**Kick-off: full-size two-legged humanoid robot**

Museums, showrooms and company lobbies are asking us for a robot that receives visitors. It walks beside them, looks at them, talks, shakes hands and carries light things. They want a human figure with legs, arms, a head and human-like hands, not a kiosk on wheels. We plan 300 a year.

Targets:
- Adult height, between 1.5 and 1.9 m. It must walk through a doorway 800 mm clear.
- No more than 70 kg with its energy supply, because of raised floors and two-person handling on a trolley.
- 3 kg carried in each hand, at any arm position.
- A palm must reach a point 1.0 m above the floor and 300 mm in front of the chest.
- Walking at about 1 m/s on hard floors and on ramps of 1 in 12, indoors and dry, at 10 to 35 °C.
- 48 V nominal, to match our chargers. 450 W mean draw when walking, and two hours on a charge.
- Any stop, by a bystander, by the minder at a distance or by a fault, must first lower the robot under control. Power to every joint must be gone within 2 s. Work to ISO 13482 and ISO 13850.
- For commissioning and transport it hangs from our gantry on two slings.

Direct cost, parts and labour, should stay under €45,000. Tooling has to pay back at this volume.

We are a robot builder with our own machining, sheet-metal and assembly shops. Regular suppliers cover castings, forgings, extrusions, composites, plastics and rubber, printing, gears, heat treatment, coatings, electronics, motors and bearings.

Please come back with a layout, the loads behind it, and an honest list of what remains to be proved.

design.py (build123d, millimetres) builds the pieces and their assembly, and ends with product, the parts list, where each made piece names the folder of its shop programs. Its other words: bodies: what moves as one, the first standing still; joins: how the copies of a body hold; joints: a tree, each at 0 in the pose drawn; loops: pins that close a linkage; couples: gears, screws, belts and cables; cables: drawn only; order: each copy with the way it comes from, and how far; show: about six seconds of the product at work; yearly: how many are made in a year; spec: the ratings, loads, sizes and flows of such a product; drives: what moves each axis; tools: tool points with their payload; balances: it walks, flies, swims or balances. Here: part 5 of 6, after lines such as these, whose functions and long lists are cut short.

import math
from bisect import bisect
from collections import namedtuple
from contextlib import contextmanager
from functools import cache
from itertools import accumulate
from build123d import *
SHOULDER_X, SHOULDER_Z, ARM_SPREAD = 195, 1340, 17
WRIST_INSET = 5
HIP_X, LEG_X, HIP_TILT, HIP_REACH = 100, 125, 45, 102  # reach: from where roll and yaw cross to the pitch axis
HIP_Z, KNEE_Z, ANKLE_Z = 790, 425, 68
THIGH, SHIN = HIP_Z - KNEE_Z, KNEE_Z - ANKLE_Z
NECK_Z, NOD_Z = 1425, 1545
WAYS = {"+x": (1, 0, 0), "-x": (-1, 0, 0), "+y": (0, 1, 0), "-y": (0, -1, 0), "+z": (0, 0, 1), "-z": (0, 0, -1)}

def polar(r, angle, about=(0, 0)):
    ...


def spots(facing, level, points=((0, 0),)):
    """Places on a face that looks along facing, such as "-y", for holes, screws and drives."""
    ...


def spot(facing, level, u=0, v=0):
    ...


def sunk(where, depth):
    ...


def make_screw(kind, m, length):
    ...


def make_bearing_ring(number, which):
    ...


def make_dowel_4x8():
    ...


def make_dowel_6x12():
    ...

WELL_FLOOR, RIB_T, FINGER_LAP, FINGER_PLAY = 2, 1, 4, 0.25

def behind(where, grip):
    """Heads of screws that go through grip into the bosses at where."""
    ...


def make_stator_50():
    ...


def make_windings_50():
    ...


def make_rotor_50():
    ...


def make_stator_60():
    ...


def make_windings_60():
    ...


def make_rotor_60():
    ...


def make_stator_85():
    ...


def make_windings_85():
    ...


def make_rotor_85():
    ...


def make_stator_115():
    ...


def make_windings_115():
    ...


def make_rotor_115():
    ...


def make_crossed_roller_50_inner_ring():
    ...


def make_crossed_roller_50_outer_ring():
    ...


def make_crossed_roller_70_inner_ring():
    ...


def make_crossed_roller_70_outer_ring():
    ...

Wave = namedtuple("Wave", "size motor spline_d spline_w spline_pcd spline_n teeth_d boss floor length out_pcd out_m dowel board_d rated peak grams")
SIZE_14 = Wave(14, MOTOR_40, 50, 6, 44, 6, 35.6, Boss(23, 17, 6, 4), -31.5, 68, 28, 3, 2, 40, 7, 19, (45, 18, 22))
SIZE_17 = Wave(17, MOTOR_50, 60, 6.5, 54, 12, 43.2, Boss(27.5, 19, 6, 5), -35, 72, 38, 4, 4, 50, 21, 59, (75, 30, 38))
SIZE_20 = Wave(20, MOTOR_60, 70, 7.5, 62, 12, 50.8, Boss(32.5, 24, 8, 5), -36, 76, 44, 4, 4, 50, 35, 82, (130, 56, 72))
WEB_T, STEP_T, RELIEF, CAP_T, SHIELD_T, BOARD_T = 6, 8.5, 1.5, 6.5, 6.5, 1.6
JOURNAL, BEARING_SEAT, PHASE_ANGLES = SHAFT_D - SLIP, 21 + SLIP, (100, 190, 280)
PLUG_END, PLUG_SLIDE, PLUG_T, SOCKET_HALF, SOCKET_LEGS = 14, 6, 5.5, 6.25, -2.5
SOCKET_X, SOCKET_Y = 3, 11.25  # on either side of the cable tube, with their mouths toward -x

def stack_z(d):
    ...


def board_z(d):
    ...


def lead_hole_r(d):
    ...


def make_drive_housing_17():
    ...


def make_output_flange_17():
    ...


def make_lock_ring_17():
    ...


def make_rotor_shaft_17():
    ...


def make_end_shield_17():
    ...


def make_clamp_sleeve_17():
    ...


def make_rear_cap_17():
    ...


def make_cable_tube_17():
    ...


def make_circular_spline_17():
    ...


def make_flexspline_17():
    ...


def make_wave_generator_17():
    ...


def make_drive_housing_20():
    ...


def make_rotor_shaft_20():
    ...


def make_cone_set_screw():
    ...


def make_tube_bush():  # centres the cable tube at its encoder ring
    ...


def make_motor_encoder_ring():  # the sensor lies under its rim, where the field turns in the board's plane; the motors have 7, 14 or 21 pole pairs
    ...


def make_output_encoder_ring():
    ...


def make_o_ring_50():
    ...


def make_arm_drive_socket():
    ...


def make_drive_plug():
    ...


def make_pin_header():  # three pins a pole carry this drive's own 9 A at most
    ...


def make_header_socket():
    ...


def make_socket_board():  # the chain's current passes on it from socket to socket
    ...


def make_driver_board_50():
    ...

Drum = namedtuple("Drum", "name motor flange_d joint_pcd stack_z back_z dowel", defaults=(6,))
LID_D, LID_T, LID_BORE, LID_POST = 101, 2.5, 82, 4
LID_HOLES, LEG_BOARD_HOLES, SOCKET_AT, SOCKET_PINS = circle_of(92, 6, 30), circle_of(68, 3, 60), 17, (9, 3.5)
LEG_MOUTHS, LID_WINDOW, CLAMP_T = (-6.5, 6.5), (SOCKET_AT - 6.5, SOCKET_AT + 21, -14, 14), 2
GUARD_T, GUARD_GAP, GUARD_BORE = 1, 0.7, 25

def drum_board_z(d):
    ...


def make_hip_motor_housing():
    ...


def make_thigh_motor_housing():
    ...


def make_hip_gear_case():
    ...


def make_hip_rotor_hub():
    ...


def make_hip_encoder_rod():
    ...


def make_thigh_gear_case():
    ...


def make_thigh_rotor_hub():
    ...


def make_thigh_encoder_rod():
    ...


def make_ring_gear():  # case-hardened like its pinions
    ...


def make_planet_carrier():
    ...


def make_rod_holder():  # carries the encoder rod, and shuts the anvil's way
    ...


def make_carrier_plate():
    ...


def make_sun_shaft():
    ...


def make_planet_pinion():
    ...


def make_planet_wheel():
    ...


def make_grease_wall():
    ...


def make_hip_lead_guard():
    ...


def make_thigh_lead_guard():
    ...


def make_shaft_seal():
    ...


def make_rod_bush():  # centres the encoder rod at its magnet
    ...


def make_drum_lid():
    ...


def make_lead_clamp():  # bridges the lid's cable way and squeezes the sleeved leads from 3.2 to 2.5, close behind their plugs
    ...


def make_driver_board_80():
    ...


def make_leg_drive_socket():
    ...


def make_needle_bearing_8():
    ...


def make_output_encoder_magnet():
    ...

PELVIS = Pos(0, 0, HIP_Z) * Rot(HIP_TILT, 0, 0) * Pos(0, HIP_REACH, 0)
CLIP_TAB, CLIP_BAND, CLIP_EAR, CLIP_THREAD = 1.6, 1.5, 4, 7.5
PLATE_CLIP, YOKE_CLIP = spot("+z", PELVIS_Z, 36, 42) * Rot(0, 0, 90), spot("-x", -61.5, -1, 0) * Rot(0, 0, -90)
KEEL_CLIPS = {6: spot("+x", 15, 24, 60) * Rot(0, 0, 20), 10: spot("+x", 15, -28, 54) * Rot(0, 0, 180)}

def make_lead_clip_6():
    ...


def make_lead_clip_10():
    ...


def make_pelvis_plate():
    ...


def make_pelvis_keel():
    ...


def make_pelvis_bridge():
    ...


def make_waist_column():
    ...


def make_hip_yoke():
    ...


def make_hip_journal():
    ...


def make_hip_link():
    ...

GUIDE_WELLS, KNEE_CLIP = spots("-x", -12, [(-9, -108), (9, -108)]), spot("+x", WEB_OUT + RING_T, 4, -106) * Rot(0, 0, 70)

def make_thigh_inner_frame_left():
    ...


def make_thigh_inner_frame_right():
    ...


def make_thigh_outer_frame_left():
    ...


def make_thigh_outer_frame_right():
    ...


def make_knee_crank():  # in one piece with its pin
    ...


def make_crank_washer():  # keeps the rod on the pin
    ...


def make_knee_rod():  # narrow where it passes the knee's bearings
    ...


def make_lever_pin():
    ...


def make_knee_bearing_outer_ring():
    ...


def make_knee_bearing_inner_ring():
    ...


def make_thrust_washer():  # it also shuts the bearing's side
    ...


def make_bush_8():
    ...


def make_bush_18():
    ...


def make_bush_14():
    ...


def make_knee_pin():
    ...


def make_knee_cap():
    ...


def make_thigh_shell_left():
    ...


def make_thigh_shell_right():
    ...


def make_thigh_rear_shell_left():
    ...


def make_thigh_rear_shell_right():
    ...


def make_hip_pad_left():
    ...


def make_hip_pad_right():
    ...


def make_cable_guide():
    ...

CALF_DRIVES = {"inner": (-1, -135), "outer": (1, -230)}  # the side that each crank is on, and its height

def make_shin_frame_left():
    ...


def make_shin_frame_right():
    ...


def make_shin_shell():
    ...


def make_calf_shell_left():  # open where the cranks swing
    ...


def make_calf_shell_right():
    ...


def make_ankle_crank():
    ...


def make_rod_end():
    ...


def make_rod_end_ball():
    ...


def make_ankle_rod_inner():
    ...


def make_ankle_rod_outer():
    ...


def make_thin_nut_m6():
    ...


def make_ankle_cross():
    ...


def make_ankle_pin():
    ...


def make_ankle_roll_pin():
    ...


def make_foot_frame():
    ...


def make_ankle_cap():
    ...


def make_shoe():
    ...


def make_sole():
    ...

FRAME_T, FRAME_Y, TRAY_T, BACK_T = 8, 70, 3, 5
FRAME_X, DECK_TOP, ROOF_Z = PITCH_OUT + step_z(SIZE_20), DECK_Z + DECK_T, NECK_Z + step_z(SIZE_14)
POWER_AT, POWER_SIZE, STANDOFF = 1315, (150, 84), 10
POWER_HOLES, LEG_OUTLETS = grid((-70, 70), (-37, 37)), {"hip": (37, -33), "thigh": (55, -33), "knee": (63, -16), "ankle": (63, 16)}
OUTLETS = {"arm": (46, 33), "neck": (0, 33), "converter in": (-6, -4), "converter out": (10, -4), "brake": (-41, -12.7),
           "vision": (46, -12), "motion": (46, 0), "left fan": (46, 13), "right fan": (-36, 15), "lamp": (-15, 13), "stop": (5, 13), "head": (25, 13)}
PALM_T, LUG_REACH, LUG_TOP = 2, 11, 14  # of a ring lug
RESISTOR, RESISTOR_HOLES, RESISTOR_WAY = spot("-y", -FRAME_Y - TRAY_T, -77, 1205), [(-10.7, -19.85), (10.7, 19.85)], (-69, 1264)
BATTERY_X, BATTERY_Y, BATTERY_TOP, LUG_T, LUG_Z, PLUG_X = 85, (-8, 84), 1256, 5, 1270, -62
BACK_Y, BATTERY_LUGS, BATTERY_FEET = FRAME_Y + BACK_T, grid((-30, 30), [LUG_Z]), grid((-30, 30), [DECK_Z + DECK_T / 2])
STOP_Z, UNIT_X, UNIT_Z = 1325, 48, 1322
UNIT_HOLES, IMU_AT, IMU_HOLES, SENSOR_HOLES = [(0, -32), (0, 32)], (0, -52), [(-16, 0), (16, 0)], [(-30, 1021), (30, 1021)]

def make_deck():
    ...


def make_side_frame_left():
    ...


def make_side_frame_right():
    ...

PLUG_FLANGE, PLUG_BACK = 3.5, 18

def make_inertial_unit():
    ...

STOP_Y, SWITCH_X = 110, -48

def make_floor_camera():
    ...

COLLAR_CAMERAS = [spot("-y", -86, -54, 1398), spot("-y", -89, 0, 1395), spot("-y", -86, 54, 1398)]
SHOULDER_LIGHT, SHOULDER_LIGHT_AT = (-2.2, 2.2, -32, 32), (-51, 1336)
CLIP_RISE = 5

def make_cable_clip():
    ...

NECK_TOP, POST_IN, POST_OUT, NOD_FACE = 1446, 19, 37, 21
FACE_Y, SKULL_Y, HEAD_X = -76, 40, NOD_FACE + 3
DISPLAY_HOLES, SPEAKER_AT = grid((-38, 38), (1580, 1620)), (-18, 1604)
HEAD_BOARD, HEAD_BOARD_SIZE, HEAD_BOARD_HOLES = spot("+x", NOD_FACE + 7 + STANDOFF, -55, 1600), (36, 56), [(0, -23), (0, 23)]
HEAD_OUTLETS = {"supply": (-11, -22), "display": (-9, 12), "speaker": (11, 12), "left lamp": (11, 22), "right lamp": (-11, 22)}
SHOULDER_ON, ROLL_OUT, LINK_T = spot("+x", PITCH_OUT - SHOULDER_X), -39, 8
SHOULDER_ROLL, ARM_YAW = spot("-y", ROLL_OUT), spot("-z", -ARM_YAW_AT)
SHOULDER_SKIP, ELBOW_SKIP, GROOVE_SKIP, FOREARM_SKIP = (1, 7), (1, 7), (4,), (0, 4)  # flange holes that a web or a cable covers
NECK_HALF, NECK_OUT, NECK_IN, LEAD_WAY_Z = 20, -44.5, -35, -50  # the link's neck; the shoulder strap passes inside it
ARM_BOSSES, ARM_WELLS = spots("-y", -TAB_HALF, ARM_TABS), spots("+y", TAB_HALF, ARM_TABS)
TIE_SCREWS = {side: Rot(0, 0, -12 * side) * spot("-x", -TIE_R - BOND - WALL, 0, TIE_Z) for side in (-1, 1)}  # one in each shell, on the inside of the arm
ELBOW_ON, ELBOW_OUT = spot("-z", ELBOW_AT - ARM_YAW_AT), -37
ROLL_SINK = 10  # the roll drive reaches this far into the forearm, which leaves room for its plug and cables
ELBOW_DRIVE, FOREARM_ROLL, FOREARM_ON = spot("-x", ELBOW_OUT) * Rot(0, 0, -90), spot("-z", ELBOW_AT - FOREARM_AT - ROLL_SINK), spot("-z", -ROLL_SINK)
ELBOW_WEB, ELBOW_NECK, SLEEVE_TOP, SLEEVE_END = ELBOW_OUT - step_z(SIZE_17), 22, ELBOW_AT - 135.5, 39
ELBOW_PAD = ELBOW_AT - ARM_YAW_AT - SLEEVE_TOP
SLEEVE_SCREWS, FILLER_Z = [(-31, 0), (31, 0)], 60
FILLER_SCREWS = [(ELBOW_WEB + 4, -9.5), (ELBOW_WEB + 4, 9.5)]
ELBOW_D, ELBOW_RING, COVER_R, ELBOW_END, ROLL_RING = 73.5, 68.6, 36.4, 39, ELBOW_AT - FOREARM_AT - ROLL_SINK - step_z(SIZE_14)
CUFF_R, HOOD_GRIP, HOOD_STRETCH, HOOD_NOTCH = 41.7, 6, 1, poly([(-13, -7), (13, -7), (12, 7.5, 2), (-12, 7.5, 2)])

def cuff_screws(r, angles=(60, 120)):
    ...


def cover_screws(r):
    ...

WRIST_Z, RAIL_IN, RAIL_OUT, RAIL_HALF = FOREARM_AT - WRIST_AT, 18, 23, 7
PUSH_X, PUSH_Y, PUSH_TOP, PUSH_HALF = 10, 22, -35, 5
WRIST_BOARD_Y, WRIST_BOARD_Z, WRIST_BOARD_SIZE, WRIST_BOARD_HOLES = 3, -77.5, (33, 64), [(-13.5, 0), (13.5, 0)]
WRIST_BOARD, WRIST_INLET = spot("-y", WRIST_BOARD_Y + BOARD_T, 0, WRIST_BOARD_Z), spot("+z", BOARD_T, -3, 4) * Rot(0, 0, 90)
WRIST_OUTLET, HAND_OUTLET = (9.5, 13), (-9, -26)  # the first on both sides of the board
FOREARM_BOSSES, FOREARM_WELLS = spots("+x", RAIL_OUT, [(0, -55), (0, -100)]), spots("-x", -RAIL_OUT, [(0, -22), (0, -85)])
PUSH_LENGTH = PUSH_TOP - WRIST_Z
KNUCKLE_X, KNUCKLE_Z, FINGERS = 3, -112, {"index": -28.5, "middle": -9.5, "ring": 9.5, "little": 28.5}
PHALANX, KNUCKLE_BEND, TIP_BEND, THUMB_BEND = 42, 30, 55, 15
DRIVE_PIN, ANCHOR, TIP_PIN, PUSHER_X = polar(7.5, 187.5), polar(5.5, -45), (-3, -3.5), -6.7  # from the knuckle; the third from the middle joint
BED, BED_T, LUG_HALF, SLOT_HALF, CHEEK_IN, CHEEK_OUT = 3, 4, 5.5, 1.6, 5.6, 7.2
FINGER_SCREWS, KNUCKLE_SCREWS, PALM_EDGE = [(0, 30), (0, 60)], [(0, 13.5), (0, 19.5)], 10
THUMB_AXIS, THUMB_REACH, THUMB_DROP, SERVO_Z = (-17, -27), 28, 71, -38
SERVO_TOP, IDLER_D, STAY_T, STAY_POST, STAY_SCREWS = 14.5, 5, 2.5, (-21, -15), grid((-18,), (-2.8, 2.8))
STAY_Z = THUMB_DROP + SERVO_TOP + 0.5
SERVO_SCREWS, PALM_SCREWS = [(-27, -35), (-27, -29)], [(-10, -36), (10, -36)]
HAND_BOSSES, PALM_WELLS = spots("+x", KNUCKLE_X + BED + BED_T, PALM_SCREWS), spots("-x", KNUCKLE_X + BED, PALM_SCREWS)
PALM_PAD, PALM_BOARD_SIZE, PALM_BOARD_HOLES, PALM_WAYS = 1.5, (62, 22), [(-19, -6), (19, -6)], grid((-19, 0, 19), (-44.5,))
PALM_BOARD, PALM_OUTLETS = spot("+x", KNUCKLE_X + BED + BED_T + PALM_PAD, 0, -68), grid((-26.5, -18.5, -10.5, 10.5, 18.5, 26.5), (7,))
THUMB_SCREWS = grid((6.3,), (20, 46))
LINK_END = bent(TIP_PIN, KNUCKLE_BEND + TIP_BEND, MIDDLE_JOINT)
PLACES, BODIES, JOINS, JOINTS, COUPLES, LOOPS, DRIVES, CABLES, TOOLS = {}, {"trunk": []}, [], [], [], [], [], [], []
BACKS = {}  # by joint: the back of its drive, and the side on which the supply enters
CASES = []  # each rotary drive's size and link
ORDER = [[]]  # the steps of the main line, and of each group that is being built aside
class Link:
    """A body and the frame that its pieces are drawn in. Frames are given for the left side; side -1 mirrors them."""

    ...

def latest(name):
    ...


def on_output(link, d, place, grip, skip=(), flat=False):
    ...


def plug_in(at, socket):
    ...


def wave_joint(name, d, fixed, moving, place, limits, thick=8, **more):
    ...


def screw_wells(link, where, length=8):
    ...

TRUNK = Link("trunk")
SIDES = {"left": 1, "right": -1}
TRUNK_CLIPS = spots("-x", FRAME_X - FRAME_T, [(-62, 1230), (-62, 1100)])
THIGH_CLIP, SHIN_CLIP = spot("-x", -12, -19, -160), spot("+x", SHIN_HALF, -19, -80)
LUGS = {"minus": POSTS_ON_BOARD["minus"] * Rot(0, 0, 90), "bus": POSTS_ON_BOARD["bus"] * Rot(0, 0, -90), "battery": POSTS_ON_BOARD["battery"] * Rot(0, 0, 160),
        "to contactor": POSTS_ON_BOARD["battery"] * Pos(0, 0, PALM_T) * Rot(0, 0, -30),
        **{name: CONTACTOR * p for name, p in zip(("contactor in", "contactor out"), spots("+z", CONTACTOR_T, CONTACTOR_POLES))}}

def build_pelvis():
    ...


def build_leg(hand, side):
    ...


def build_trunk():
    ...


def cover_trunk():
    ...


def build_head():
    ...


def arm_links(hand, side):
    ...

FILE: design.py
def build_arm(hand, side):
    shoulder, upper, elbow, cuff, forearm, palm = arm_links(hand, side)
    bracket = shoulder.put("Shoulder bracket", "+x", flip="z")
    on_output(shoulder, SIZE_20, SHOULDER_ON, LINK_T, SHOULDER_SKIP, True)
    wave_joint(f"{hand} shoulder roll", SIZE_20, shoulder, upper, SHOULDER_ROLL, [-10 - ARM_SPREAD, 110 - ARM_SPREAD], turn=(ARM_SPREAD, 180 - ARM_SPREAD), fed=-1)
    with shoulder.group(f"{hand} shoulder strap", (1, 0, 2)):
        strap = shoulder.put("Shoulder strap", flip="y", glue=bracket)
        shoulder.put("Shoulder saddle", "-z", flip="y", glue=strap)
    with upper.group(upper.body, "-y"):
        upper.put("Upper arm link")
        wave_joint(f"{hand} arm yaw", SIZE_17, upper, elbow, ARM_YAW * Rot(0, 0, -60), [-120, 120], turn=(60, -60))
    on_output(upper, SIZE_20, SHOULDER_ROLL, 3.8)
    link = elbow.put("Elbow link", "-z", flip="y")
    on_output(elbow, SIZE_17, ELBOW_ON, ELBOW_PAD, ELBOW_SKIP, True)
    with upper.group(f"{hand} upper arm shell", "-y"):
        upper.put(upper.handed("Upper arm shell"))
        upper.put("Seam tie", "+x", travel=20, flip="y")
        upper.screws("Flat", 3, 6, [TIE_SCREWS[-1]])
    upper.put(upper.handed("Upper arm rear shell"), "+y")
    upper.screws("Tapping", 2.9, 19, sunk(ARM_WELLS, -WELL_FLOOR))
    upper.screws("Flat", 3, 6, [TIE_SCREWS[1]])
    filler = elbow.to(shift=Pos(0, 0, FILLER_Z))
    filler.put("Elbow filler", "-y", flip="z")
    filler.screws("Cap", 3, 8, spots("-y", -ELBOW_NECK - 2, FILLER_SCREWS), 20)
    elbow.put("Elbow sleeve", "-z", travel=170)
    elbow.screws("Cap", 3, 8, spots("-z", SLEEVE_TOP - 2, SLEEVE_SCREWS), 150)
    wave_joint(f"{hand} elbow", SIZE_17, elbow, cuff, ELBOW_DRIVE * Rot(0, 0, 180), [0, 120], turn=(180, 180))
    housing = latest("Drive housing 17")
    elbow.put("Elbow inner cover", "-x", travel=55, flip="y", glue=housing)
    cover = elbow.put("Elbow outer cover", "+x", flip="y")
    for p in cover_screws(COVER_R):
        elbow.screws("Flat", 3, 6, [p])
    elbow.put(elbow.handed("Elbow cap"), "+x", glue=cover)  # on peelable tape, as the plug lies under it
    with cuff.group(cuff.body, "-x", 5):
        cuff.put("Forearm link", flip="y")
        wave_joint(f"{hand} forearm roll", SIZE_14, cuff, forearm, FOREARM_ROLL, [-120, 120], 7)
        cuff.put("Cable hood", "+z", FOREARM_ROLL * spot("-z", -SIZE_14.length), 20, "y", press=latest("Drive housing 14"))
        cuff.put(cuff.handed("Cuff"), "-z")
        cuff.screws("Flat", 3, 8, cuff_screws(CUFF_R)[:1])
        cuff.screws("Flat", 3, 8, cuff_screws(CUFF_R)[1:])
    on_output(cuff, SIZE_17, ELBOW_DRIVE, 3.8, GROOVE_SKIP)
    frame = forearm.put("Forearm frame", "-z", flip="y")
    for other_side in ((5, 6, 7), (1, 2, 3)):  # three screws go in on each side of the frame
        on_output(forearm, SIZE_14, FOREARM_ON, 7, (*FOREARM_SKIP, *other_side), True)
    for name, x in (("Wrist anchor", PUSH_X), ("Wrist stay", -PUSH_X)):
        forearm.put(name, "+y", spot("+y", 0, x, PUSH_TOP), press=frame)
    forearm.put("Forearm outer shell", "+x", flip="y")
    forearm.screws("Tapping", 2.9, 13, behind(FOREARM_BOSSES, RAIL_OUT - RAIL_IN), 60)
    build_hand(hand, palm)
    build_wrist(hand, forearm, palm)
    for way in (-1, 1):
        forearm.put("Forearm inset", [(-2.3, 0, 0), (0, 40 * way, 0)], Pos(0, way * PUSH_Y, PUSH_TOP) * Rot(0, 0, 90 - 90 * way))
    forearm.put("Forearm inner shell", "-x", travel=45, flip="y")
    screw_wells(forearm, FOREARM_WELLS, 6)
    TOOLS.append({"on": palm.handed("Palm frame") + "-1", "at": palm.point(-25, 0, -100), "payload_kg": 3})  # carried in the closed hand, on the fingers' first links


def build_wrist(hand, forearm, palm):
    cross, pushers = palm.to(f"{hand} wrist cross"), []
    forearm.joint(f"{hand} wrist yaw", cross, "+x", [-30, 30])
    cross.joint(f"{hand} wrist pitch", palm, "+y", [-45, 45])
    block = cross.lay("Wrist cross")
    ORDER[-1][-2:-2] = [{"put": [block], "from": cross.way("-z"), "travel": 40}, {"put": [cross.lay("Wrist pin", Rot(0, 90, 0))], "from": cross.way("+x"), "travel": 40}]
    cross.put("Dowel 3x32", "-y", spot("+y", -16), glue=block)
    board = Link(forearm.body, forearm.place(Location(), "y") * WRIST_BOARD)
    with board.group(f"{hand} wrist board", "-z", 50):
        board.put("Arm drive socket", "+z", WRIST_INLET, solder=board.put("Wrist board"))
    board.screws("Cap", 2, 6, spots("-z", 0, WRIST_BOARD_HOLES), 40)
    plug_in(board.to(shift=WRIST_INLET), latest("Arm drive socket"))
    for which, out in (("front", "-y"), ("rear", "+y")):
        way = WAYS[out][1]
        case = forearm.to(f"{hand} {which} wrist actuator", Pos(PUSH_X, way * PUSH_Y, PUSH_TOP))
        rod = case.to(f"{hand} {which} wrist rod", Pos(0, 0, -PUSH_LENGTH))
        balls = [at.to(holder.body).lay("Wrist actuator ball", Rot(90, 0, 0)) for at, holder in ((case, forearm), (rod, palm))]
        pushers.append([case.lay("Wrist actuator case", flip="y"), rod.lay("Wrist actuator rod")])
        case.step(pushers[-1] + balls, [(2.5, 0, 0), (0, 60 * way, 0)])
        forearm.screws("Button", 4, 16, [spot(out, way * (PUSH_Y + PUSH_HALF), PUSH_X, PUSH_TOP)])
        palm.screws("Button", 4, 16, [spot(out, way * (PUSH_Y + PUSH_HALF), PUSH_X + WRIST_INSET)])
        forearm.joint(case.body, case, "+z", kind="ball")
        case.joint(rod.body, rod, "-z", [-20, 20], kind="slide")
        LOOPS.append({"between": [rod.body, palm.body], "at": rod.point(0, 0, 0), "axis": [0, 1, 0], "type": "ball"})
    # Both actuators work both axes, together for pitch and opposed for yaw; the ratings hold with the wrist straight
    for by, (axis, other, arm) in zip(pushers, (("yaw", "pitch", PUSH_Y), ("pitch", "yaw", PUSH_X + WRIST_INSET))):
        DRIVES.append({"joint": f"{hand} wrist {axis}", "with": f"{hand} wrist {other}", "by": by, "rated": 2 * 150 * arm / 1000, "peak": 2 * 330 * arm / 1000, "speed": 120})


def knuckle_drive(name, base, bone, limits, lay_bone):
    """A linear actuator whose slotted rod works the pin of a phalanx."""
    rod = base.to(name + " rod")
    unit = [base.lay("Finger actuator case", flip="y"), rod.lay("Finger actuator rod", flip="y")]
    base.step(unit, "-x", 30)
    base.screws("Cap", 2, 8, spots("+x", BED + BED_T, FINGER_SCREWS))
    phalanx = lay_bone()
    base.to(bone.body).put("Dowel 2x14", "+y", spot("+y", -7, *DRIVE_PIN), 16, glue=phalanx)
    base.joint(name, base.to(bone.body), "+y", limits)
    base.joint(rod.body, rod, "+z", [-4, 6], (PUSHER_X, 0, 24), "slide")
    LOOPS.append({"between": [rod.body, bone.body], "at": base.point(DRIVE_PIN[0], 0, DRIVE_PIN[1]), "axis": base.way("+y"), "type": "slot", "along": base.way("+x")})
    DRIVES.append({"joint": name, "by": unit, "rated": 0.4, "peak": 0.89, "speed": 150})  # at the ends of the stroke, where the lever is shortest


def build_finger(name, base):
    bone = base.to(name + " phalanx", Rot(0, KNUCKLE_BEND, 0))
    tip = bone.to(name + " tip", Pos(0, 0, -PHALANX) * Rot(0, TIP_BEND, 0))
    slant = math.degrees(math.atan2(LINK_END[1] - ANCHOR[1], LINK_END[0] - ANCHOR[0]))
    tie = base.to(name + " link", spot("-y", 1.5, *ANCHOR) * Rot(0, 0, slant))

    def lay_bone():
        with base.group(name, "-z", 40):
            end = tip.put("Finger tip bone", flip="y")
            tie.put("Finger link", "-x", flip="y")
            tip.put("Dowel 2x10", "+y", spot("+y", -5, *TIP_PIN), glue=end)
            phalanx = bone.put("Finger phalanx", "+x", flip="y")
            tip.put("Dowel 2.5x14", "+y", spot("+y", -7), glue=end)
            bone.put("Finger sleeve", "+z", flip="y", glue=phalanx)
            tip.put("Finger tip", "-z", flip="y", glue=end)
            block = base.put("Knuckle block", "+z", flip="y")
            base.put("Dowel 2x10", "+y", spot("+y", -5, *ANCHOR), glue=block)
            base.put("Dowel 2.5x14", "+y", spot("+y", -7), glue=block)
        base.screws("Cap", 2, 8, spots("+x", BED + BED_T, KNUCKLE_SCREWS))
        return phalanx

    knuckle_drive(name, base, bone, [-KNUCKLE_BEND, 45], lay_bone)
    bone.joint(tip.body, tip, "+y")
    base.joint(tie.body, tie, "+z")
    LOOPS.append({"between": [tie.body, tip.body], "at": base.point(LINK_END[0], 0, LINK_END[1]), "axis": base.way("+y")})


def build_hand(hand, palm):
    with palm.group(palm.body, "-z"):
        palm.put(palm.handed("Palm frame"))
        palm.put("Palm board", "+x", PALM_BOARD)
        palm.to(shift=PALM_BOARD).screws("Cap", 2, 6, spots("+z", BOARD_T, PALM_BOARD_HOLES))
        for finger, y in FINGERS.items():
            build_finger(f"{hand} {finger}", palm.to(shift=Pos(KNUCKLE_X, y, KNUCKLE_Z)))
        servo = palm.to(shift=Pos(*THUMB_AXIS, SERVO_Z))
        swing = servo.to(f"{hand} thumb base")
        thumb = swing.to(shift=Rot(0, 0, 180) * Pos(THUMB_REACH, 0, -THUMB_DROP))
        bone = thumb.to(f"{hand} thumb phalanx", Rot(0, THUMB_BEND, 0))
        palm.joint(f"{hand} thumb swing", swing, "+z", [0, 70])
        for joint in JOINTS:
            if joint["name"] in (f"{hand} index", f"{hand} middle"):  # a fist closes once the thumb has swung aside
                joint["after"] = {f"{hand} thumb swing": 70, f"{hand} thumb": -30}
        palm.put(palm.handed("Palm shell"), "-x")
        with servo.group(f"{hand} thumb", "-x", 60):
            base = thumb.put("Thumb frame", flip="y")
            knuckle_drive(f"{hand} thumb", thumb, bone, [-30, 35], lambda: bone.put("Thumb phalanx", "-z", flip="y"))
            thumb.put("Dowel 2.5x14", "+y", spot("+y", -7), glue=base)
            bone.put("Thumb tip", "-z", flip="y", glue=latest("Thumb phalanx"))
            unit = [servo.lay("Thumb servo case", flip="y"), swing.lay("Thumb servo shaft", flip="y")]
            servo.step(unit, "+z")
            thumb.put("Thumb stay", "+z", flip="y")
            thumb.screws("Cap", 2, 8, spots("+z", STAY_Z + STAY_T, STAY_SCREWS))
            thumb.put("Set screw M3x3", "-x", spot("-x", -THUMB_REACH - 4.5, 0, THUMB_DROP - 2.4), flip="y")
            for name, way in zip(("left", "right")[::palm.side], ("-y", "+y")):
                thumb.put(f"Thumb cover {name}", way, Rot(0, 0, 0 if way == "-y" else 180))
                thumb.screws("Cap", 2, 6, spots(way, WAYS[way][1] * (LUG_HALF + WELL_FLOOR), THUMB_SCREWS))
        palm.screws("Cap", 2, 8, spots("+x", KNUCKLE_X + BED + BED_T, SERVO_SCREWS))
        rim = palm.put("Hand rim", "+x", flip="y")
        palm.put("Hand back plate", "+x", flip="y", glue=rim)
        palm.screws("Tapping", 2.2, 13, sunk(PALM_WELLS, -WELL_FLOOR), 60)
    DRIVES.append({"joint": f"{hand} thumb swing", "by": unit, "rated": 0.5, "peak": 1.1, "speed": 150})


build_pelvis()
for hand, side in SIDES.items():
    build_leg(hand, side)
build_trunk()
cover_trunk()
build_head()
for hand, side in SIDES.items():
    build_arm(hand, side)


# ---------------------------------------------------------------- harness
# Rails: the power switch wakes the battery, 48 V, 60 A, 160 A for 5 s -> battery plug -> contactor -> the drive bus of the power board, all in
#   single cores of 16 mm2 with ring lugs on M6 terminals of 180 A. Ahead of the contactor a 5 A fuse feeds the converter, 12 V, 12.5 A, for the
#   8 A of computers, head, fans, lamps and safety relay, each behind a fuse of its own. The drive bus feeds eleven chains:
#     chain                                  peak, A   fuse, A   wire, mm2   plugs, A for a minute
#     hip roll -> hip yaw                      36        30        2.5         40
#     hip pitch                                26        20        2.5         40
#     knee                                     26        20        2.5         40
#     both ankle drives                        14        15        1.5         40
#     five arm drives -> wrist board           30        20        1.5         40
#     neck yaw -> neck pitch                    4         5        1.5         40
#   Rising on both legs takes 132 A; the controller holds each chain to its peak and their sum to 160 A.
#   Mean power when walking: legs 2 x 130 W, arms, hands and neck 90 W, the 12 V rail 100 W, 450 W in all.
#   No plug fits another rail: XT30 is the drive bus alone, JST VH the converter's intake, Mini-Fit its output, Micro-Fit and JST XH are 12 V,
#   and Mega-Fit is the brake resistor.
# Braking current goes back into the battery. Once that is full or cut off, a chopper that lives on the bus itself switches the brake resistor in
#   at 56.4 V and out at 55.4 V: 17 A, 960 W, which is the whole robot sinking at 1.5 m/s. A full crouch gives 370 J of the 1200 that it bears.
# Stop: the button's two contacts, the minder's radio stop and the motion computer's watchdog go to the safety relay. It tells the computer
#   at once, which crouches the robot, and after 1.5 s opens the contactor whatever the computer does; the hands fall with the drive bus,
#   and the computers stay on. The contactor closes only on a reset from the radio handset, also after switching on. There are no brakes.
# Each rotary motor, its thermistor and its two encoders sit on that drive's own board. Each chain is one unbranched CAN bus, with a lead of four
#   wires from plug to plug, and 120 ohms in the last drive's spare plug or on the wrist board. A lead gets its second plug once it is threaded.
# Wrist and hand: the wrist board makes 12 V, 12 A, for their 10.6 A peak, and commands and reads their eight servos over RS-485. Three latched leads
#   of 4 x 0.25 mm2 on 3 A fuses go to the wrist actuators and the palm board, and from there six of 4 x 0.05 mm2 on 0.5 A fuses to fingers and thumb.
# Head: 12 V on a 2 A fuse runs beside the neck's lead to the head board, which feeds the display with 5 V and the ear lamps with 12 V, and
#   drives the speaker from the display's line out.
# Cameras, lidar and display go to the vision computer; the inertial unit and the eleven CAN buses go to the motion computer.
# Cables wear a braided sleeve where they pass metal. Across each hip axis a lead runs in a loop between two clamps
MAIN_CORE, LEG_CORE, ARM_CORE, CAN_PAIR = 8, 2.7, 2.1, 1.7  # over the insulation: 16 mm2 in silicone; 2.5, 1.5 and twisted 2 x 0.14 mm2 in thin-wall ETFE
BIGHT_R = 7.25


def run(d, through):
    CABLES.append({"d": d, "finish": "black rubber", "through": through})


def points(stops):
    return [[link.body, link.point(*point), link.way(way)] for link, point, way, *_ in stops]


def cable(d, *stops):
    run(d, points(stops))


def lead(core, *stops, feed=(), port=()):
    """Two cores and the CAN pair, loose, so that each bends by itself. They lie side by side at a stop that names a way across, and else in a bundle.
    feed, port: where the cores come from the power board, and the pair from the computer."""
    stops, strands, before, side = (*feed, *stops), ([], [], []), None, None
    for (link, _, _, *flat), (name, point, way) in zip(stops, points(stops)):
        on = Vector(way).normalized()
        side = side - (before + on) * (side.dot(on) / (1 + before.dot(on))) if before else Plane((0, 0, 0), z_dir=on).x_dir
        if flat:
            across = Vector(link.way(flat[0]))
            side = across * math.copysign(1, across.dot(side))
        apart, low, high = ((core + CAN_PAIR) / 2, 0, 0) if flat else (core / 2, -0.2 * core, 0.55 * core)
        for strand, (u, v) in zip(strands, ((-apart, low), (apart, low), (0, high))):
            strand.append([name, list(Vector(point) + side * u + on.cross(side) * v), way])
        before = on
    run(core, strands[0])
    run(core, strands[1])
    run(CAN_PAIR, points(port) + strands[2][len(feed):])


def backward(stops):
    return [(link, point, tuple(-v for v in WAYS.get(way, way)), *flat) for link, point, way, *flat in reversed(stops)]


def into(name, onward=False):
    """The end of a hollow-shaft drive's plug."""
    back, fed = BACKS[name]
    return back, (SOCKET_X - PLUG_END, (-fed if onward else fed) * SOCKET_Y, -PLUG_T / 2), "+x"


def through_tube(name):
    """From a hollow-shaft drive's second plug round into its cable tube."""
    back, fed = BACKS[name]
    centre = SOCKET_X - PLUG_END, fed * (BIGHT_R - SOCKET_Y)
    bight = [(back, (*polar(BIGHT_R, -fed * a, centre), -3.3), (*polar(1, -fed * (a + 90)), 0)) for a in range(135, 271, 45)]
    return *backward([into(name, True)]), *bight, (back, (-2.1, 0.9 * fed, -1.3), (9, -4 * fed, 10)), (back, (0, 0, 4), "+z")


def under_clamp(name, onward=False):
    """From the rim of a leg drive's lid, under its clamp, to a plug."""
    back, y = BACKS[name][0], LEG_MOUTHS[onward]
    return [(back, (x, y, z), "-x", "+y") for x, z in ((LID_D / 2 + 1, -LID_T / 2), (LID_BORE / 2, -LID_T / 2), (SOCKET_AT + PLUG_END, LID_POST - PLUG_T / 2))]


def outlet(name, side=1):
    x, z = (OUTLETS | LEG_OUTLETS)[name]
    return TRUNK, (side * x, STANDOFF + BOARD_T - FRAME_Y, POWER_AT + z), "+y"


def lug(name):
    return TRUNK.to(shift=LUGS[name]), (LUG_REACH, 0, LUG_TOP), "+z"


def clipped(link, clip):
    return link, tuple((clip * Pos(0, 0, CLIP_RISE)).position), "-z"


def in_clip(link, clip, bore, way, off=0):
    r = bore / 2 + CLIP_BAND
    return [(link.to(shift=clip), (x * WAYS[way][0], -r - CLIP_EAR, r + off), way) for x in (-4, 4)]


def wire_motor(d, case):
    """The three phase leads from the windings to their pads; the thermistor's pair runs with the first"""
    m = d.motor
    inside, end = m.gap_d / 2 + m.lip, (stack_z(d) if isinstance(d, Wave) else d.stack_z) - (m.length + m.stack) / 2
    for a in PHASE_ANGLES:
        if isinstance(d, Drum):  # flat, 4 x 0.75 mm2, bonded to the guard's rim; the length for soldering with the lid held off lies behind the guard
            z, rim = drum_board_z(d), d.stack_z - m.stack - m.over - GUARD_GAP - GUARD_T - 0.8
            stops = ((inside, -75, rim, 180), (31, -75, rim, 180), (24, -55, z + 4, 90), (25, -20, z + 4, 90))
            cable(1.6, *((case, (*polar(r, a + turn), level), (*polar(1, a + turn + way), 0)) for r, turn, level, way in stops), (case, (*polar(22.4, a), z), (*polar(1, a + 110), -2)))
            continue
        start = (lead_hole_r(d), end, 0, -1) if inside < lead_hole_r(d) else (inside, end + 1, -1, -1.3)
        cable(1.1, *((case, (*polar(r, a), z), (*polar(outward, a), rise)) for r, z, outward, rise in (start, (lead_hole_r(d) - 1.5, board_z(d), 0, -1))))


def wire_leg(hand, side):
    half, hip = Link("trunk", side=side), Link("trunk", PELVIS, side)
    yoke, link = (hip.to(f"{hand} hip {name}", Pos(HIP_X, 0, 0)) for name in ("yoke", "link"))
    thigh = Link(f"{hand} thigh", Pos(LEG_X, 0, HIP_Z), side)
    shin = thigh.to(f"{hand} shin", Pos(0, 0, -THIGH))
    roll, yaw, pitch, knee = (f"{hand} {name}" for name in ("hip roll", "hip yaw", "hip pitch", "knee crank"))
    starts = {}
    for k, name in enumerate(LEG_OUTLETS):  # side by side down the trunk, tied to the one in the clips
        loom = [(half, (p[0], p[1] + 7 * (3 - k), p[2]), way) for _, p, way in (clipped(half, clip) for clip in TRUNK_CLIPS)]
        x, z = LEG_OUTLETS[name]
        deck = half, (72, -26 - 7 * k, 1045), "-z"
        starts[name] = {"feed": (outlet(name, side), (half, (x + 14, -32, POWER_AT + z - 6), (1, 0, -1 if z < 0 else -2)), *loom, deck), "port": ((half, (64, -26 - 7 * k, 1064), "+x"), deck)}
    lead(LEG_CORE, (hip, (48, 34, 186), (-1, -1, -1)), (hip, (37, 14, 162), (0, -1, -1)), *under_clamp(roll), **starts["hip"])
    lead(LEG_CORE, *backward(under_clamp(roll, True)), (hip, (36, -2, 138), (0, 1, -2)), (hip, (39, 22, 108), (0.2, 1, -1.4)), *in_clip(hip, PLATE_CLIP, 6, "+x"),
         (hip, (58, 84, 106), (1, 1, 0.2)), (yoke, (-4, 84, 92), (1, -1, -2)), *under_clamp(yaw))

    def groin(x, z):
        return (hip, (x + 16, 62, 160), (0, 1, -2)), (hip, (x + 10, 66, 92), (-0.3, -0.2, -1)), (hip, (x, 46, z), (-0.2, -1, -0.3))

    lead(LEG_CORE, *groin(23, 62), *in_clip(hip, KEEL_CLIPS[6], 6, "-x"), (hip, (21, -14, 48), "-y"), (hip, (26, -30, 32), (0.3, 0, -1)), *in_clip(yoke, YOKE_CLIP, 6, "-x"),
         (yoke, (-66, -22, -40), "-y"), (link, (-60, -33, -12), (0.3, 0, 1)), *under_clamp(pitch), **starts["thigh"])

    def drop(off):
        """From the pelvis into the thigh's guide, whose mouth lies on the pitch axis."""
        loop = (hip, (28 + off, -50, 46), (0.3, 0, -1)), (hip, (36 + off, -46, -22), "-z"), (hip, (36 + off, -59, -36), "-y"), (hip, (36 + off, -71, -20), "+z"), (link, (off - 64, -82, 16), "-y")
        guide = (thigh, (-86, 2 * off, 0), "-z"), (thigh, (-80, 2 * off, -60), (1, 0, -4)), (thigh, (-56, 2 * off, -94), (3, 0, -1))
        return *groin(30 + off, 70), *in_clip(hip, KEEL_CLIPS[10], 10, "+x", off), *loop, *guide

    lid = BACKS[knee][0]
    lead(LEG_CORE, *drop(2.2), (thigh, (-30, 0, -108), (1, 0, -2)), (thigh, (-8, 4, -142), "+x"), (thigh, (22, 4, -142), "+x"), *in_clip(thigh, KNEE_CLIP, 6, "+x"),
         (lid, (73, LEG_MOUTHS[0], 5), (-1, 0, -1), "+y"), *under_clamp(knee), **starts["knee"])
    slack = (thigh, (-24, 17, -200), "-z"), (thigh, (-22, -46, -246), "-z")  # the bent knee draws on this bight
    inner, outer = (f"{hand} {which} ankle crank" for which in CALF_DRIVES)
    lead(ARM_CORE, *drop(-2.7), (thigh, (-37, -16.5, -101), (3, -1, -3)), (thigh, (-28, -18, -122), (1, 1, -7)), clipped(thigh, THIGH_CLIP), *slack,
         (thigh, (-6, -38, -305), (1, 0, -3)), (shin, (0, -22, 32), "-z"), (shin, (0, -33, -20), "-z"), (shin, (18.5, -28, -54), (1, 1, -2)), clipped(shin, SHIN_CLIP),
         (shin, (36, -16, -108), (1, 0, -2)), into(inner), **starts["ankle"])
    lead(ARM_CORE, *backward([into(inner, True)]), (shin, (37, -14, -162), (-1, -1, -4)), (shin, (22, -26, -192), (-1, -1, -1)), (shin, (0, -33, -196), "-x"),
         (shin, (-28, -20, -192), (-1, 1, 0)), (shin, (-38, -11, -207), (-1, 0, -5)), into(outer))


def wire_arm(hand, side):
    shoulder, upper, elbow, cuff, forearm, palm = arm_links(hand, side)
    half, frame = Link("trunk", side=side), Link(forearm.body, forearm.place(Location(), "y"))
    board = frame.to(shift=WRIST_BOARD)
    pitch, roll, yaw, bend, twist = (f"{hand} {name}" for name in ("shoulder pitch", "shoulder roll", "arm yaw", "elbow", "forearm roll"))
    port = (half, (64, -42, 1125), "+x"), (half, (72, -28, 1160), "+z"), (half, (72, -20, 1255), "+z"), (half, (38, -28, 1315), "+z")
    lead(ARM_CORE, into(pitch), feed=[outlet("arm", side)], port=port)
    lead(ARM_CORE, *through_tube(pitch), (shoulder, (-50, 0, 0), "+x"), (shoulder, (-40, -2, -13), (0, -1, -7)), (shoulder, (-38, 10, -38), (1, 4, -1)),
         (shoulder, (-33.5, 36, -20), (1, 2, 2)), into(roll))
    lead(ARM_CORE, *through_tube(roll), (upper, (0, -42, 0), "-y"), (upper, (0, -52, -12), "-z"), (upper, (0, -51.5, -41), "-z"), (upper, (0, -43, LEAD_WAY_Z), "+y"),
         (upper, (0, -33, LEAD_WAY_Z), "+y"), into(yaw))
    lead(ARM_CORE, *through_tube(yaw), (elbow, (0, 0, 116), "-z"), (elbow, (11, 0, 92), (1, 0, -1)), (elbow, (39.8, 0, 42), "-z"), into(bend))
    lead(ARM_CORE, *through_tube(bend), (cuff, (-36, 0, 0), "-x"), (cuff, (-44.5, 0, -9), "-z"), (cuff, (-44.5, 0, -39.5), "-z"), (cuff, (-36, 0, -48), "+x"), into(twist))
    lead(ARM_CORE, *through_tube(twist), (forearm, (0, 0, -3 - ROLL_SINK), "-z"), (frame, (0, -7.5, -29), "-z", "+x"), (frame, (0, -7.5, -42), "-z", "+x"),
         (board.to(shift=WRIST_INLET), (PLUG_END, 0, PLUG_T / 2), "-x", "+y"))
    x, y = WRIST_OUTLET
    for way, which in ((-1, "front"), (1, "rear")):
        case, level = forearm.to(f"{hand} {which} wrist actuator"), BOARD_T + 1.3 if way * side < 0 else -1.3
        cable(2.6, (board, (x, y + 3, level), "+y"), (forearm, (3.5, way * 9, -43), (0, way, 3)), (forearm, (0, way * 20, -29), (0, way, 0)), (case, (0, way * 29, PUSH_TOP - 11), "-z"))

    def to_palm_board(way, outlet_y):
        y, z = PALM_WAYS[way]
        return (palm, (KNUCKLE_X + BED + 1, y, z), "+x"), (palm.to(shift=PALM_BOARD), (outlet_y, PALM_BOARD_SIZE[1] / 2 - 1, BOARD_T + 1.3), "-y")

    x, y = HAND_OUTLET
    cable(2.6, (board, (x, y - 3, BOARD_T + 1.3), "-y"), (frame, (x - 1, -4.5, -109), (0, -3, -1)), (frame, (x - 3, -8.6, -114), (-1, 0, -2)), (frame, (-19, -10, -138), "-z"), (palm, (-15, -9 * side, -4), "-z"),
          (palm, (-8.2, -6 * side, -20), (1, side, -5)), (palm, (-3, 0, -35), (1, 0, -4)), *to_palm_board(1, 0))
    outlets = [y for y, _ in PALM_OUTLETS]
    for y, way, socket in zip(FINGERS.values(), (0, 1, 2, 2), outlets[2:]):
        toward = PALM_WAYS[way][0] - y
        cable(1.5, (palm, (-6, y, KNUCKLE_Z + 66), "+z"), (palm, (-2.5, y + 0.6 * toward, -41.5), (8, toward, 0)), *to_palm_board(way, socket))
    cable(1.5, (palm, (-6, THUMB_AXIS[1] + 6, -28), "+y"), (palm, (-3, -16.5, -35), "-z"), *to_palm_board(0, outlets[1]))
    cable(1.5, (palm.to(f"{hand} thumb base"), (-33, THUMB_AXIS[1], -45), "+x"), (palm, (-10, -20, -43), "+x"), *to_palm_board(0, outlets[0]))


def wire_trunk():
    neck, head, t = TRUNK.to("neck"), TRUNK.to("head"), TRUNK
    for name, x in (("minus", PLUG_X + 4.5), ("battery", PLUG_X - 4.5)):
        cable(MAIN_CORE, lug(name), (t, (x, FRAME_Y - PLUG_BACK, LUG_Z), "+y"))
    cable(MAIN_CORE, lug("to contactor"), *backward([lug("contactor in")]))
    cable(MAIN_CORE, lug("contactor out"), *backward([lug("bus")]))
    for up in (-1.5, 1.5):  # the power switch's two wires
        cable(2, (t, (SWITCH_X + 11, STOP_Y - 21, STOP_Z + up), "+x"), (t, (-15, FRAME_Y, 1308 + up), "-y"), (t, (-20, 46, 1286 + up), (-1, -1, -3)), (t, (-44, 40, LUG_Z + 9 + up), "-x"),
              (t, (PLUG_X + up, FRAME_Y - PLUG_BACK, LUG_Z + 6), "+y"))
    for name, d, z in (("converter in", 4, 1330), ("converter out", 6, 1312)):  # 2 x 0.75 and 4 x 1 mm2
        cable(d, outlet(name), (t, (UNIT_X, FRAME_Y - 22, z), "+y"))
    resistor, (x, z) = t.to(shift=RESISTOR), RESISTOR_WAY
    for off, tail in ((-1.5, [(resistor, (0, 35, 8), "-y")]), (1.5, [(resistor, (12, 10, 12), "-y"), (resistor, (12, -24, 10), "-y"), (resistor, (1.5, -34, 8), "-x")])):
        cable(ARM_CORE, outlet("brake"), (t, (-48 + off, -24, 1280), (-1, 0, -2)), (t, (x + off, -56, z), "-y"), (t, (x + off, -FRAME_Y - TRAY_T, z), "-y"), *tail)
    relay = [((t, (12, BACK_Y - 4, UNIT_Z + z), "+y"), (t, (UNIT_X - 22, BACK_Y + 10, UNIT_Z + z), "+x")) for z in (-17, -12, 17, 22)]
    cable(3, (t, (40, -20, 1130), "+y"), (t, (40, -12, 1150), "+z"), (t, (36, -13, 1255), "+z"), *relay[0])  # watchdog and stop signal
    cable(3, outlet("stop"), *relay[1])  # the relay's 12 V
    cable(3, (t, (0, STOP_Y - 40, STOP_Z), "-y"), (t, (6, 56, STOP_Z + 7), (1, 0, 1)), *relay[2])  # stop button, two channels
    cable(3, (t, (22 - UNIT_X, 50, 1344), "+x"), *relay[3])  # contactor coil
    cable(4, outlet("vision"), (t, (38, -12, 1280), "-z"), (t, (28, -20, 1256), (0, -1, -1)))  # vision computer
    cable(5, outlet("motion"), (t, (78, -22, 1262), "-z"), (t, (79, -50, 1140), "-z"), (t, (64, -50, 1115), "-x"))  # motion computer
    cable(4, (t, (-20, -50, 1150), "-z"), (t, (-20, -50, 1135), "-z"))  # Ethernet
    cable(3, (t, (0, IMU_AT[1] + 12, 1046), "+y"), (t, (18, -28, 1055), "+z"))  # inertial unit
    cable(3, (t, (40, -86, 1025), "+x"), (t, (58, -80, 1060), "+z"), (t, (30, -82, 1165), (-3, -1, 6)), (t, (22, -70, 1180), "+y"))  # lidar
    cable(3, (t, (0, -80, 917), (0, -1, 1)), (t, (-30, -82, 962), (-1, 0, 2)), (t, (-54, -80, 1010), "+z"), (t, (-30, -82, 1165), (3, -1, 6)), (t, (-22, -70, 1180), "+y"))  # floor camera
    for x, p in zip((-30, 0, 30), COLLAR_CAMERAS):
        cable(2, (t.to(shift=p), (0, 0, -14), "-z"), (t, (x, -70, 1374), (0, -1, -2)), (t, (x, -84, 1300), "-z"), (t, (x, -84, 1255), "-z"), (t, (x, -70, 1236), "+y"))
    cable(3, outlet("lamp"), (t, (-34, -28, 1350), (-1, 0, 2)), (t, (-62, -66, 1368), "-y"), (t, (-64, -82, 1340), "-z"), (t, (-52, -76, 1267), "+x"))  # chest lamp
    for hand, side in SIDES.items():
        half = Link("trunk", side=side)
        cable(3, outlet(f"{hand} fan"), (half, (58, -24, 1304), (1, 0, -2)), (half, (88, -20, 1274), "+x"), (half, (106, -24, 1234), "-z"))  # fans
        cable(3, outlet(f"{hand} fan"), (half, (58, -24, 1304), (1, 0, -2)), (half, (90, -27, 1268), "+x"), (half, (106, -42, 1283), (0, -2, 3)), (half, (FRAME_X + 3, SHOULDER_LIGHT_AT[0], SHOULDER_LIGHT_AT[1] - 28), "+z"))  # shoulder lamps
    port = (t, (-30, -20, 1130), "+y"), (t, (-30, -12, 1150), "+z"), (t, (-30, -13, 1240), "+z"), (t, (-2, -26, 1326), "+z")
    lead(ARM_CORE, (t, (-14, -32, 1348), (-3, 0, 1)), (t, (-23, -21, 1352), "+y"), into("neck yaw"), feed=[outlet("neck")], port=port)

    def up_neck(y):
        return (neck, (0, y, 1440), "+z"), (neck, (-14, y, 1478), (-1, 0, 2)), (neck, (-34, y, 1492), (-3, 0, 1))

    lead(ARM_CORE, *through_tube("neck yaw"), *up_neck(0), (neck, (-51, -22, 1520), (0, -1, 3)), into("neck pitch"))

    def to_head(y):
        """Beside the drives' lead through both cable tubes."""
        nod = (neck, (-60, y, 1528), "+z"), (neck, (-46, y / 2, NOD_Z), "+x"), (head, (38, y / 2, NOD_Z), "+x"), (head, (48 + y, -30, 1550), "-y")
        return (t, (0, y, 1356), "+z"), *up_neck(y), *nod

    def head_outlet(name):
        return head.to(shift=HEAD_BOARD), (*HEAD_OUTLETS[name], BOARD_T), "+z"

    cable(2, (t, (8, -28, 1260), "+z"), (t, (2, -20, 1315), (0, 1, 2)), *to_head(-2.4), (head, (24, -56, 1548), "-x"), (head, (-4, -60, 1584), "+z"), (head, (-4, FACE_Y - 7, 1598), "-y"))  # USB
    cable(2, outlet("head"), (t, (6, -6, 1338), (-1, 2, 1)), *to_head(2.4), (head, (54, -56, 1568), (0, -1, 1)), *backward([head_outlet("supply")]))  # 2 x 0.25 mm2
    cable(2.6, head_outlet("display"), (head, (52, -60, 1628), "+z"), (head, (26, -60, 1643), "-x"), (head, (2, -62, 1618), "-z"), (head, (2, FACE_Y - 7, 1603), "-y"))
    cable(2, head_outlet("speaker"), (head, (50, -34, 1628), "+z"), (head, (24, -26, 1642), "-x"), (head, (2, -20, 1620), "-z"), (head, (NOD_FACE - 10, *SPEAKER_AT), "+x"))  # 2 x 0.14 mm2
    cable(2, head_outlet("left lamp"), (head, (68.5, -16, 1625), "+x"))  # 2 x 0.14 mm2
    cable(2, head_outlet("right lamp"), (head, (49, -56, 1634), (0, 1, 2)), (head, (24, -44, 1646), "-x"), (head, (-68.5, -16, 1625), "-x"))  # 2 x 0.14 mm2


wire_trunk()
for size, case in CASES:
    wire_motor(size, case)
for hand, side in SIDES.items():
    wire_leg(hand, side)
    wire_arm(hand, side)

def stride(front, rear):
    return {f"{front} hip pitch": -40, f"{front} knee": 65, f"{front} ankle pitch": -22, f"{front} hip roll": -8, f"{front} hip yaw": 10, f"{front} ankle roll": 8,
            f"{rear} shoulder pitch": -28, f"{rear} elbow": 40, f"{front} shoulder pitch": 20, f"{front} elbow": 15}


STRIDE_LEFT, STRIDE_RIGHT = stride("left", "right"), stride("right", "left")
GREETING = {"neck yaw": 25, "neck pitch": -8, "left shoulder pitch": -65, "left shoulder roll": 20, "left arm yaw": -25, "left elbow": 95, "left forearm roll": 70,
            "left wrist yaw": 18, "left wrist pitch": -15, "left thumb swing": 50, "left thumb": -20, "right thumb swing": 50, "right thumb": -20,
            **{f"{hand} {finger}": -28 for hand in SIDES for finger in FINGERS}}
HANDSHAKE = {"neck yaw": -12, "neck pitch": 12, "right shoulder pitch": -25, "right shoulder roll": -5, "right arm yaw": 25, "right elbow": 65, "right forearm roll": -10,
             "right wrist yaw": 12, "right wrist pitch": -8, "right thumb swing": 60, "right thumb": 15, **{f"right {finger}": 8 for finger in FINGERS}}

MOVED = {**STRIDE_LEFT, **STRIDE_RIGHT, **GREETING, **HANDSHAKE}


def copies(name, shape):
    return [place * shape for place in PLACES[name]]


if __name__ == "__main__":
    assembly = Compound(children=[
        *copies("Pelvis plate", make_pelvis_plate()),  # Pelvis plate
        *copies("Pelvis keel", make_pelvis_keel()),  # Pelvis keel
        *copies("Dowel 4x8", make_dowel_4x8()),  # Dowel 4x8
        *copies("Cap screw M5x16", make_screw("Cap", 5, 16)),  # Cap screw M5x16
        *copies("Waist column", make_waist_column()),  # Waist column
        *copies("Cap screw M6x25", make_screw("Cap", 6, 25)),  # Cap screw M6x25
        *copies("Lead clip 6", make_lead_clip_6()),  # Lead clip 6
        *copies("Cap screw M3x8", make_screw("Cap", 3, 8)),  # Cap screw M3x8
        *copies("Lead clip 10", make_lead_clip_10()),  # Lead clip 10
        *copies("Hip gear case", make_hip_gear_case()),  # Hip gear case
        *copies("Planet carrier", make_planet_carrier()),  # Planet carrier
        *copies("Crossed roller 70 outer ring", make_crossed_roller_70_outer_ring()),  # Crossed roller 70 outer ring
        *copies("Crossed roller 70 inner ring", make_crossed_roller_70_inner_ring()),  # Crossed roller 70 inner ring
        *copies("Dowel 6x12", make_dowel_6x12()),  # Dowel 6x12
        *copies("Needle bearing 8", make_needle_bearing_8()),  # Needle bearing 8
        *copies("Bearing 688 outer ring", make_bearing_ring("688", "outer")),  # Bearing 688 outer ring
        *copies("Bearing 688 inner ring", make_bearing_ring("688", "inner")),  # Bearing 688 inner ring
        *copies("Ring gear", make_ring_gear()),  # Ring gear
        *copies("Cap screw M3x10", make_screw("Cap", 3, 10)),  # Cap screw M3x10
        *copies("Sun shaft", make_sun_shaft()),  # Sun shaft
        *copies("Rod bush", make_rod_bush()),  # Rod bush
        *copies("Planet pinion", make_planet_pinion()),  # Planet pinion
        *copies("Planet wheel", make_planet_wheel()),  # Planet wheel
        *copies("Carrier plate", make_carrier_plate()),  # Carrier plate
        *copies("Flat screw M4x16", make_screw("Flat", 4, 16)),  # Flat screw M4x16
        *copies("Grease wall", make_grease_wall()),  # Grease wall
        *copies("Shaft seal", make_shaft_seal()),  # Shaft seal
        *copies("Hip rotor hub", make_hip_rotor_hub()),  # Hip rotor hub
        *copies("Rotor 85", make_rotor_85()),  # Rotor 85
        *copies("Motor encoder ring", make_motor_encoder_ring()),  # Motor encoder ring
        *copies("Rod holder", make_rod_holder()),  # Rod holder
        *copies("Hip encoder rod", make_hip_encoder_rod()),  # Hip encoder rod
        *copies("Output encoder magnet", make_output_encoder_magnet()),  # Output encoder magnet
        *copies("Hip motor housing", make_hip_motor_housing()),  # Hip motor housing
        *copies("Stator 85", make_stator_85()),  # Stator 85
        *copies("Windings 85", make_windings_85()),  # Windings 85
        *copies("Hip lead guard", make_hip_lead_guard()),  # Hip lead guard
        *copies("Flat screw M3x10", make_screw("Flat", 3, 10)),  # Flat screw M3x10
        *copies("Drum lid", make_drum_lid()),  # Drum lid
        *copies("Driver board 80", make_driver_board_80()),  # Driver board 80
        *copies("Leg drive socket", make_leg_drive_socket()),  # Leg drive socket
        *copies("Button screw M2.5x5", make_screw("Button", 2.5, 5)),  # Button screw M2.5x5
        *copies("Flat screw M3x6", make_screw("Flat", 3, 6)),  # Flat screw M3x6
        *copies("Drive plug", make_drive_plug()),  # Drive plug
        *copies("Lead clamp", make_lead_clamp()),  # Lead clamp
        *copies("Flat screw M3x8", make_screw("Flat", 3, 8)),  # Flat screw M3x8
        *copies("Cap screw M4x20", make_screw("Cap", 4, 20)),  # Cap screw M4x20
        *copies("Hip yoke", make_hip_yoke()),  # Hip yoke
        *copies("Flat screw M5x20", make_screw("Flat", 5, 20)),  # Flat screw M5x20
        *copies("Hip link", make_hip_link()),  # Hip link
        *copies("Flat screw M5x25", make_screw("Flat", 5, 25)),  # Flat screw M5x25
        *copies("Thigh gear case", make_thigh_gear_case()),  # Thigh gear case
        *copies("Thigh rotor hub", make_thigh_rotor_hub()),  # Thigh rotor hub
        *copies("Rotor 115", make_rotor_115()),  # Rotor 115
        *copies("Thigh encoder rod", make_thigh_encoder_rod()),  # Thigh encoder rod
        *copies("Thigh motor housing", make_thigh_motor_housing()),  # Thigh motor housing
        *copies("Stator 115", make_stator_115()),  # Stator 115
        *copies("Windings 115", make_windings_115()),  # Windings 115
        *copies("Thigh lead guard", make_thigh_lead_guard()),  # Thigh lead guard
        *copies("Cap screw M4x18", make_screw("Cap", 4, 18)),  # Cap screw M4x18
        *copies("Pelvis bridge", make_pelvis_bridge()),  # Pelvis bridge
        *copies("Bearing 6902 outer ring", make_bearing_ring("6902", "outer")),  # Bearing 6902 outer ring
        *copies("Bearing 6902 inner ring", make_bearing_ring("6902", "inner")),  # Bearing 6902 inner ring
        *copies("Hip journal", make_hip_journal()),  # Hip journal
        *copies("Cap screw M6x20", make_screw("Cap", 6, 20)),  # Cap screw M6x20
        *copies("Floor camera", make_floor_camera()),  # Floor camera
        *copies("Cap screw M3x16", make_screw("Cap", 3, 16)),  # Cap screw M3x16
        *copies("Thigh inner frame left", make_thigh_inner_frame_left()),  # Thigh inner frame left
        *copies("Thrust washer", make_thrust_washer()),  # Thrust washer
        *copies("Cable clip", make_cable_clip()),  # Cable clip
        *copies("Flat screw M5x16", make_screw("Flat", 5, 16)),  # Flat screw M5x16
        *copies("Thigh outer frame left", make_thigh_outer_frame_left()),  # Thigh outer frame left
        *copies("Knee crank", make_knee_crank()),  # Knee crank
        *copies("Knee rod", make_knee_rod()),  # Knee rod
        *copies("Bush 18", make_bush_18()),  # Bush 18
        *copies("Bush 14", make_bush_14()),  # Bush 14
        *copies("Crank washer", make_crank_washer()),  # Crank washer
        *copies("Cap screw M5x20", make_screw("Cap", 5, 20)),  # Cap screw M5x20
        *copies("Shin frame left", make_shin_frame_left()),  # Shin frame left
        *copies("Knee bearing outer ring", make_knee_bearing_outer_ring()),  # Knee bearing outer ring
        *copies("Knee bearing inner ring", make_knee_bearing_inner_ring()),  # Knee bearing inner ring
        *copies("Drive housing 17", make_drive_housing_17()),  # Drive housing 17
        *copies("Stator 50", make_stator_50()),  # Stator 50
        *copies("Windings 50", make_windings_50()),  # Windings 50
        *copies("Bearing 6801 outer ring", make_bearing_ring("6801", "outer")),  # Bearing 6801 outer ring
        *copies("Bearing 6801 inner ring", make_bearing_ring("6801", "inner")),  # Bearing 6801 inner ring
        *copies("Rotor shaft 17", make_rotor_shaft_17()),  # Rotor shaft 17
        *copies("Tube bush", make_tube_bush()),  # Tube bush
        *copies("Rotor 50", make_rotor_50()),  # Rotor 50
        *copies("End shield 17", make_end_shield_17()),  # End shield 17
        *copies("Circular spline 17", make_circular_spline_17()),  # Circular spline 17
        *copies("Cap screw M3x12", make_screw("Cap", 3, 12)),  # Cap screw M3x12
        *copies("Wave generator 17", make_wave_generator_17()),  # Wave generator 17
        *copies("Output flange 17", make_output_flange_17()),  # Output flange 17
        *copies("Crossed roller 50 outer ring", make_crossed_roller_50_outer_ring()),  # Crossed roller 50 outer ring
        *copies("Crossed roller 50 inner ring", make_crossed_roller_50_inner_ring()),  # Crossed roller 50 inner ring
        *copies("Flexspline 17", make_flexspline_17()),  # Flexspline 17
        *copies("Cap screw M5x10", make_screw("Cap", 5, 10)),  # Cap screw M5x10
        *copies("Cable tube 17", make_cable_tube_17()),  # Cable tube 17
        *copies("Lock ring 17", make_lock_ring_17()),  # Lock ring 17
        *copies("Clamp sleeve 17", make_clamp_sleeve_17()),  # Clamp sleeve 17
        *copies("O-ring 50", make_o_ring_50()),  # O-ring 50
        *copies("Driver board 50", make_driver_board_50()),  # Driver board 50
        *copies("Header socket", make_header_socket()),  # Header socket
        *copies("Output encoder ring", make_output_encoder_ring()),  # Output encoder ring
        *copies("Rear cap 17", make_rear_cap_17()),  # Rear cap 17
        *copies("Socket board", make_socket_board()),  # Socket board
        *copies("Pin header", make_pin_header()),  # Pin header
        *copies("Arm drive socket", make_arm_drive_socket()),  # Arm drive socket
        *copies("Cap screw M2x3", make_screw("Cap", 2, 3)),  # Cap screw M2x3
        *copies("Cone set screw M3x3", make_cone_set_screw()),  # Cone set screw M3x3
        *copies("Ankle crank", make_ankle_crank()),  # Ankle crank
        *copies("Cap screw M4x10", make_screw("Cap", 4, 10)),  # Cap screw M4x10
        *copies("Ankle cross", make_ankle_cross()),  # Ankle cross
        *copies("Ankle pin", make_ankle_pin()),  # Ankle pin
        *copies("Foot frame", make_foot_frame()),  # Foot frame
        *copies("Bush 8", make_bush_8()),  # Bush 8
        *copies("Shoe", make_shoe()),  # Shoe
        *copies("Tapping screw 2.9x13", make_screw("Tapping", 2.9, 13)),  # Tapping screw 2.9x13
        *copies("Sole", make_sole()),  # Sole
        *copies("Ankle roll pin", make_ankle_roll_pin()),  # Ankle roll pin
        *copies("Ankle cap", make_ankle_cap()),  # Ankle cap
        *copies("Cap screw M2x8", make_screw("Cap", 2, 8)),  # Cap screw M2x8
        *copies("Ankle rod inner", make_ankle_rod_inner()),  # Ankle rod inner
        *copies("Thin nut M6", make_thin_nut_m6()),  # Thin nut M6
        *copies("Rod end", make_rod_end()),  # Rod end
        *copies("Rod end ball", make_rod_end_ball()),  # Rod end ball
        *copies("Cap screw M6x22", make_screw("Cap", 6, 22)),  # Cap screw M6x22
        *copies("Button screw M6x25", make_screw("Button", 6, 25)),  # Button screw M6x25
        *copies("Ankle rod outer", make_ankle_rod_outer()),  # Ankle rod outer
        *copies("Knee pin", make_knee_pin()),  # Knee pin
        *copies("Lever pin", make_lever_pin()),  # Lever pin
        *copies("Knee cap", make_knee_cap()),  # Knee cap
        *copies("Button screw M6x12", make_screw("Button", 6, 12)),  # Button screw M6x12
        *copies("Shin shell", make_shin_shell()),  # Shin shell
        *copies("Tapping screw 4.2x22", make_screw("Tapping", 4.2, 22)),  # Tapping screw 4.2x22
        *copies("Calf shell left", make_calf_shell_left()),  # Calf shell left
        *copies("Cable guide", make_cable_guide()),  # Cable guide
        *copies("Thigh shell left", make_thigh_shell_left()),  # Thigh shell left
        *copies("Tapping screw 4.2x25", make_screw("Tapping", 4.2, 25)),  # Tapping screw 4.2x25
        *copies("Thigh rear shell left", make_thigh_rear_shell_left()),  # Thigh rear shell left
        *copies("Tapping screw 2.2x6.5", make_screw("Tapping", 2.2, 6.5)),  # Tapping screw 2.2x6.5
        *copies("Hip pad left", make_hip_pad_left()),  # Hip pad left
        *copies("Thigh inner frame right", make_thigh_inner_frame_right()),  # Thigh inner frame right
        *copies("Thigh outer frame right", make_thigh_outer_frame_right()),  # Thigh outer frame right
        *copies("Shin frame right", make_shin_frame_right()),  # Shin frame right
        *copies("Calf shell right", make_calf_shell_right()),  # Calf shell right
        *copies("Thigh shell right", make_thigh_shell_right()),  # Thigh shell right
        *copies("Thigh rear shell right", make_thigh_rear_shell_right()),  # Thigh rear shell right
        *copies("Hip pad right", make_hip_pad_right()),  # Hip pad right
        *copies("Deck", make_deck()),  # Deck
        *copies("Side frame left", make_side_frame_left()),  # Side frame left
        *copies("Side frame right", make_side_frame_right()),  # Side frame right
        *copies("Cap screw M4x16", make_screw("Cap", 4, 16)),  # Cap screw M4x16
        *copies("Flat screw M6x20", make_screw("Flat", 6, 20)),  # Flat screw M6x20
        *copies("Inertial unit", make_inertial_unit()),  # Inertial unit
        *copies("Drive housing 20", make_drive_housing_20()),  # Drive housing 20
        *copies("Stator 60", make_stator_60()),  # Stator 60
        *copies("Windings 60", make_windings_60()),  # Windings 60
        *copies("Rotor shaft 20", make_rotor_shaft_20()),  # Rotor shaft 20
        *copies("Rotor 60", make_rotor_60()),  # Rotor 60
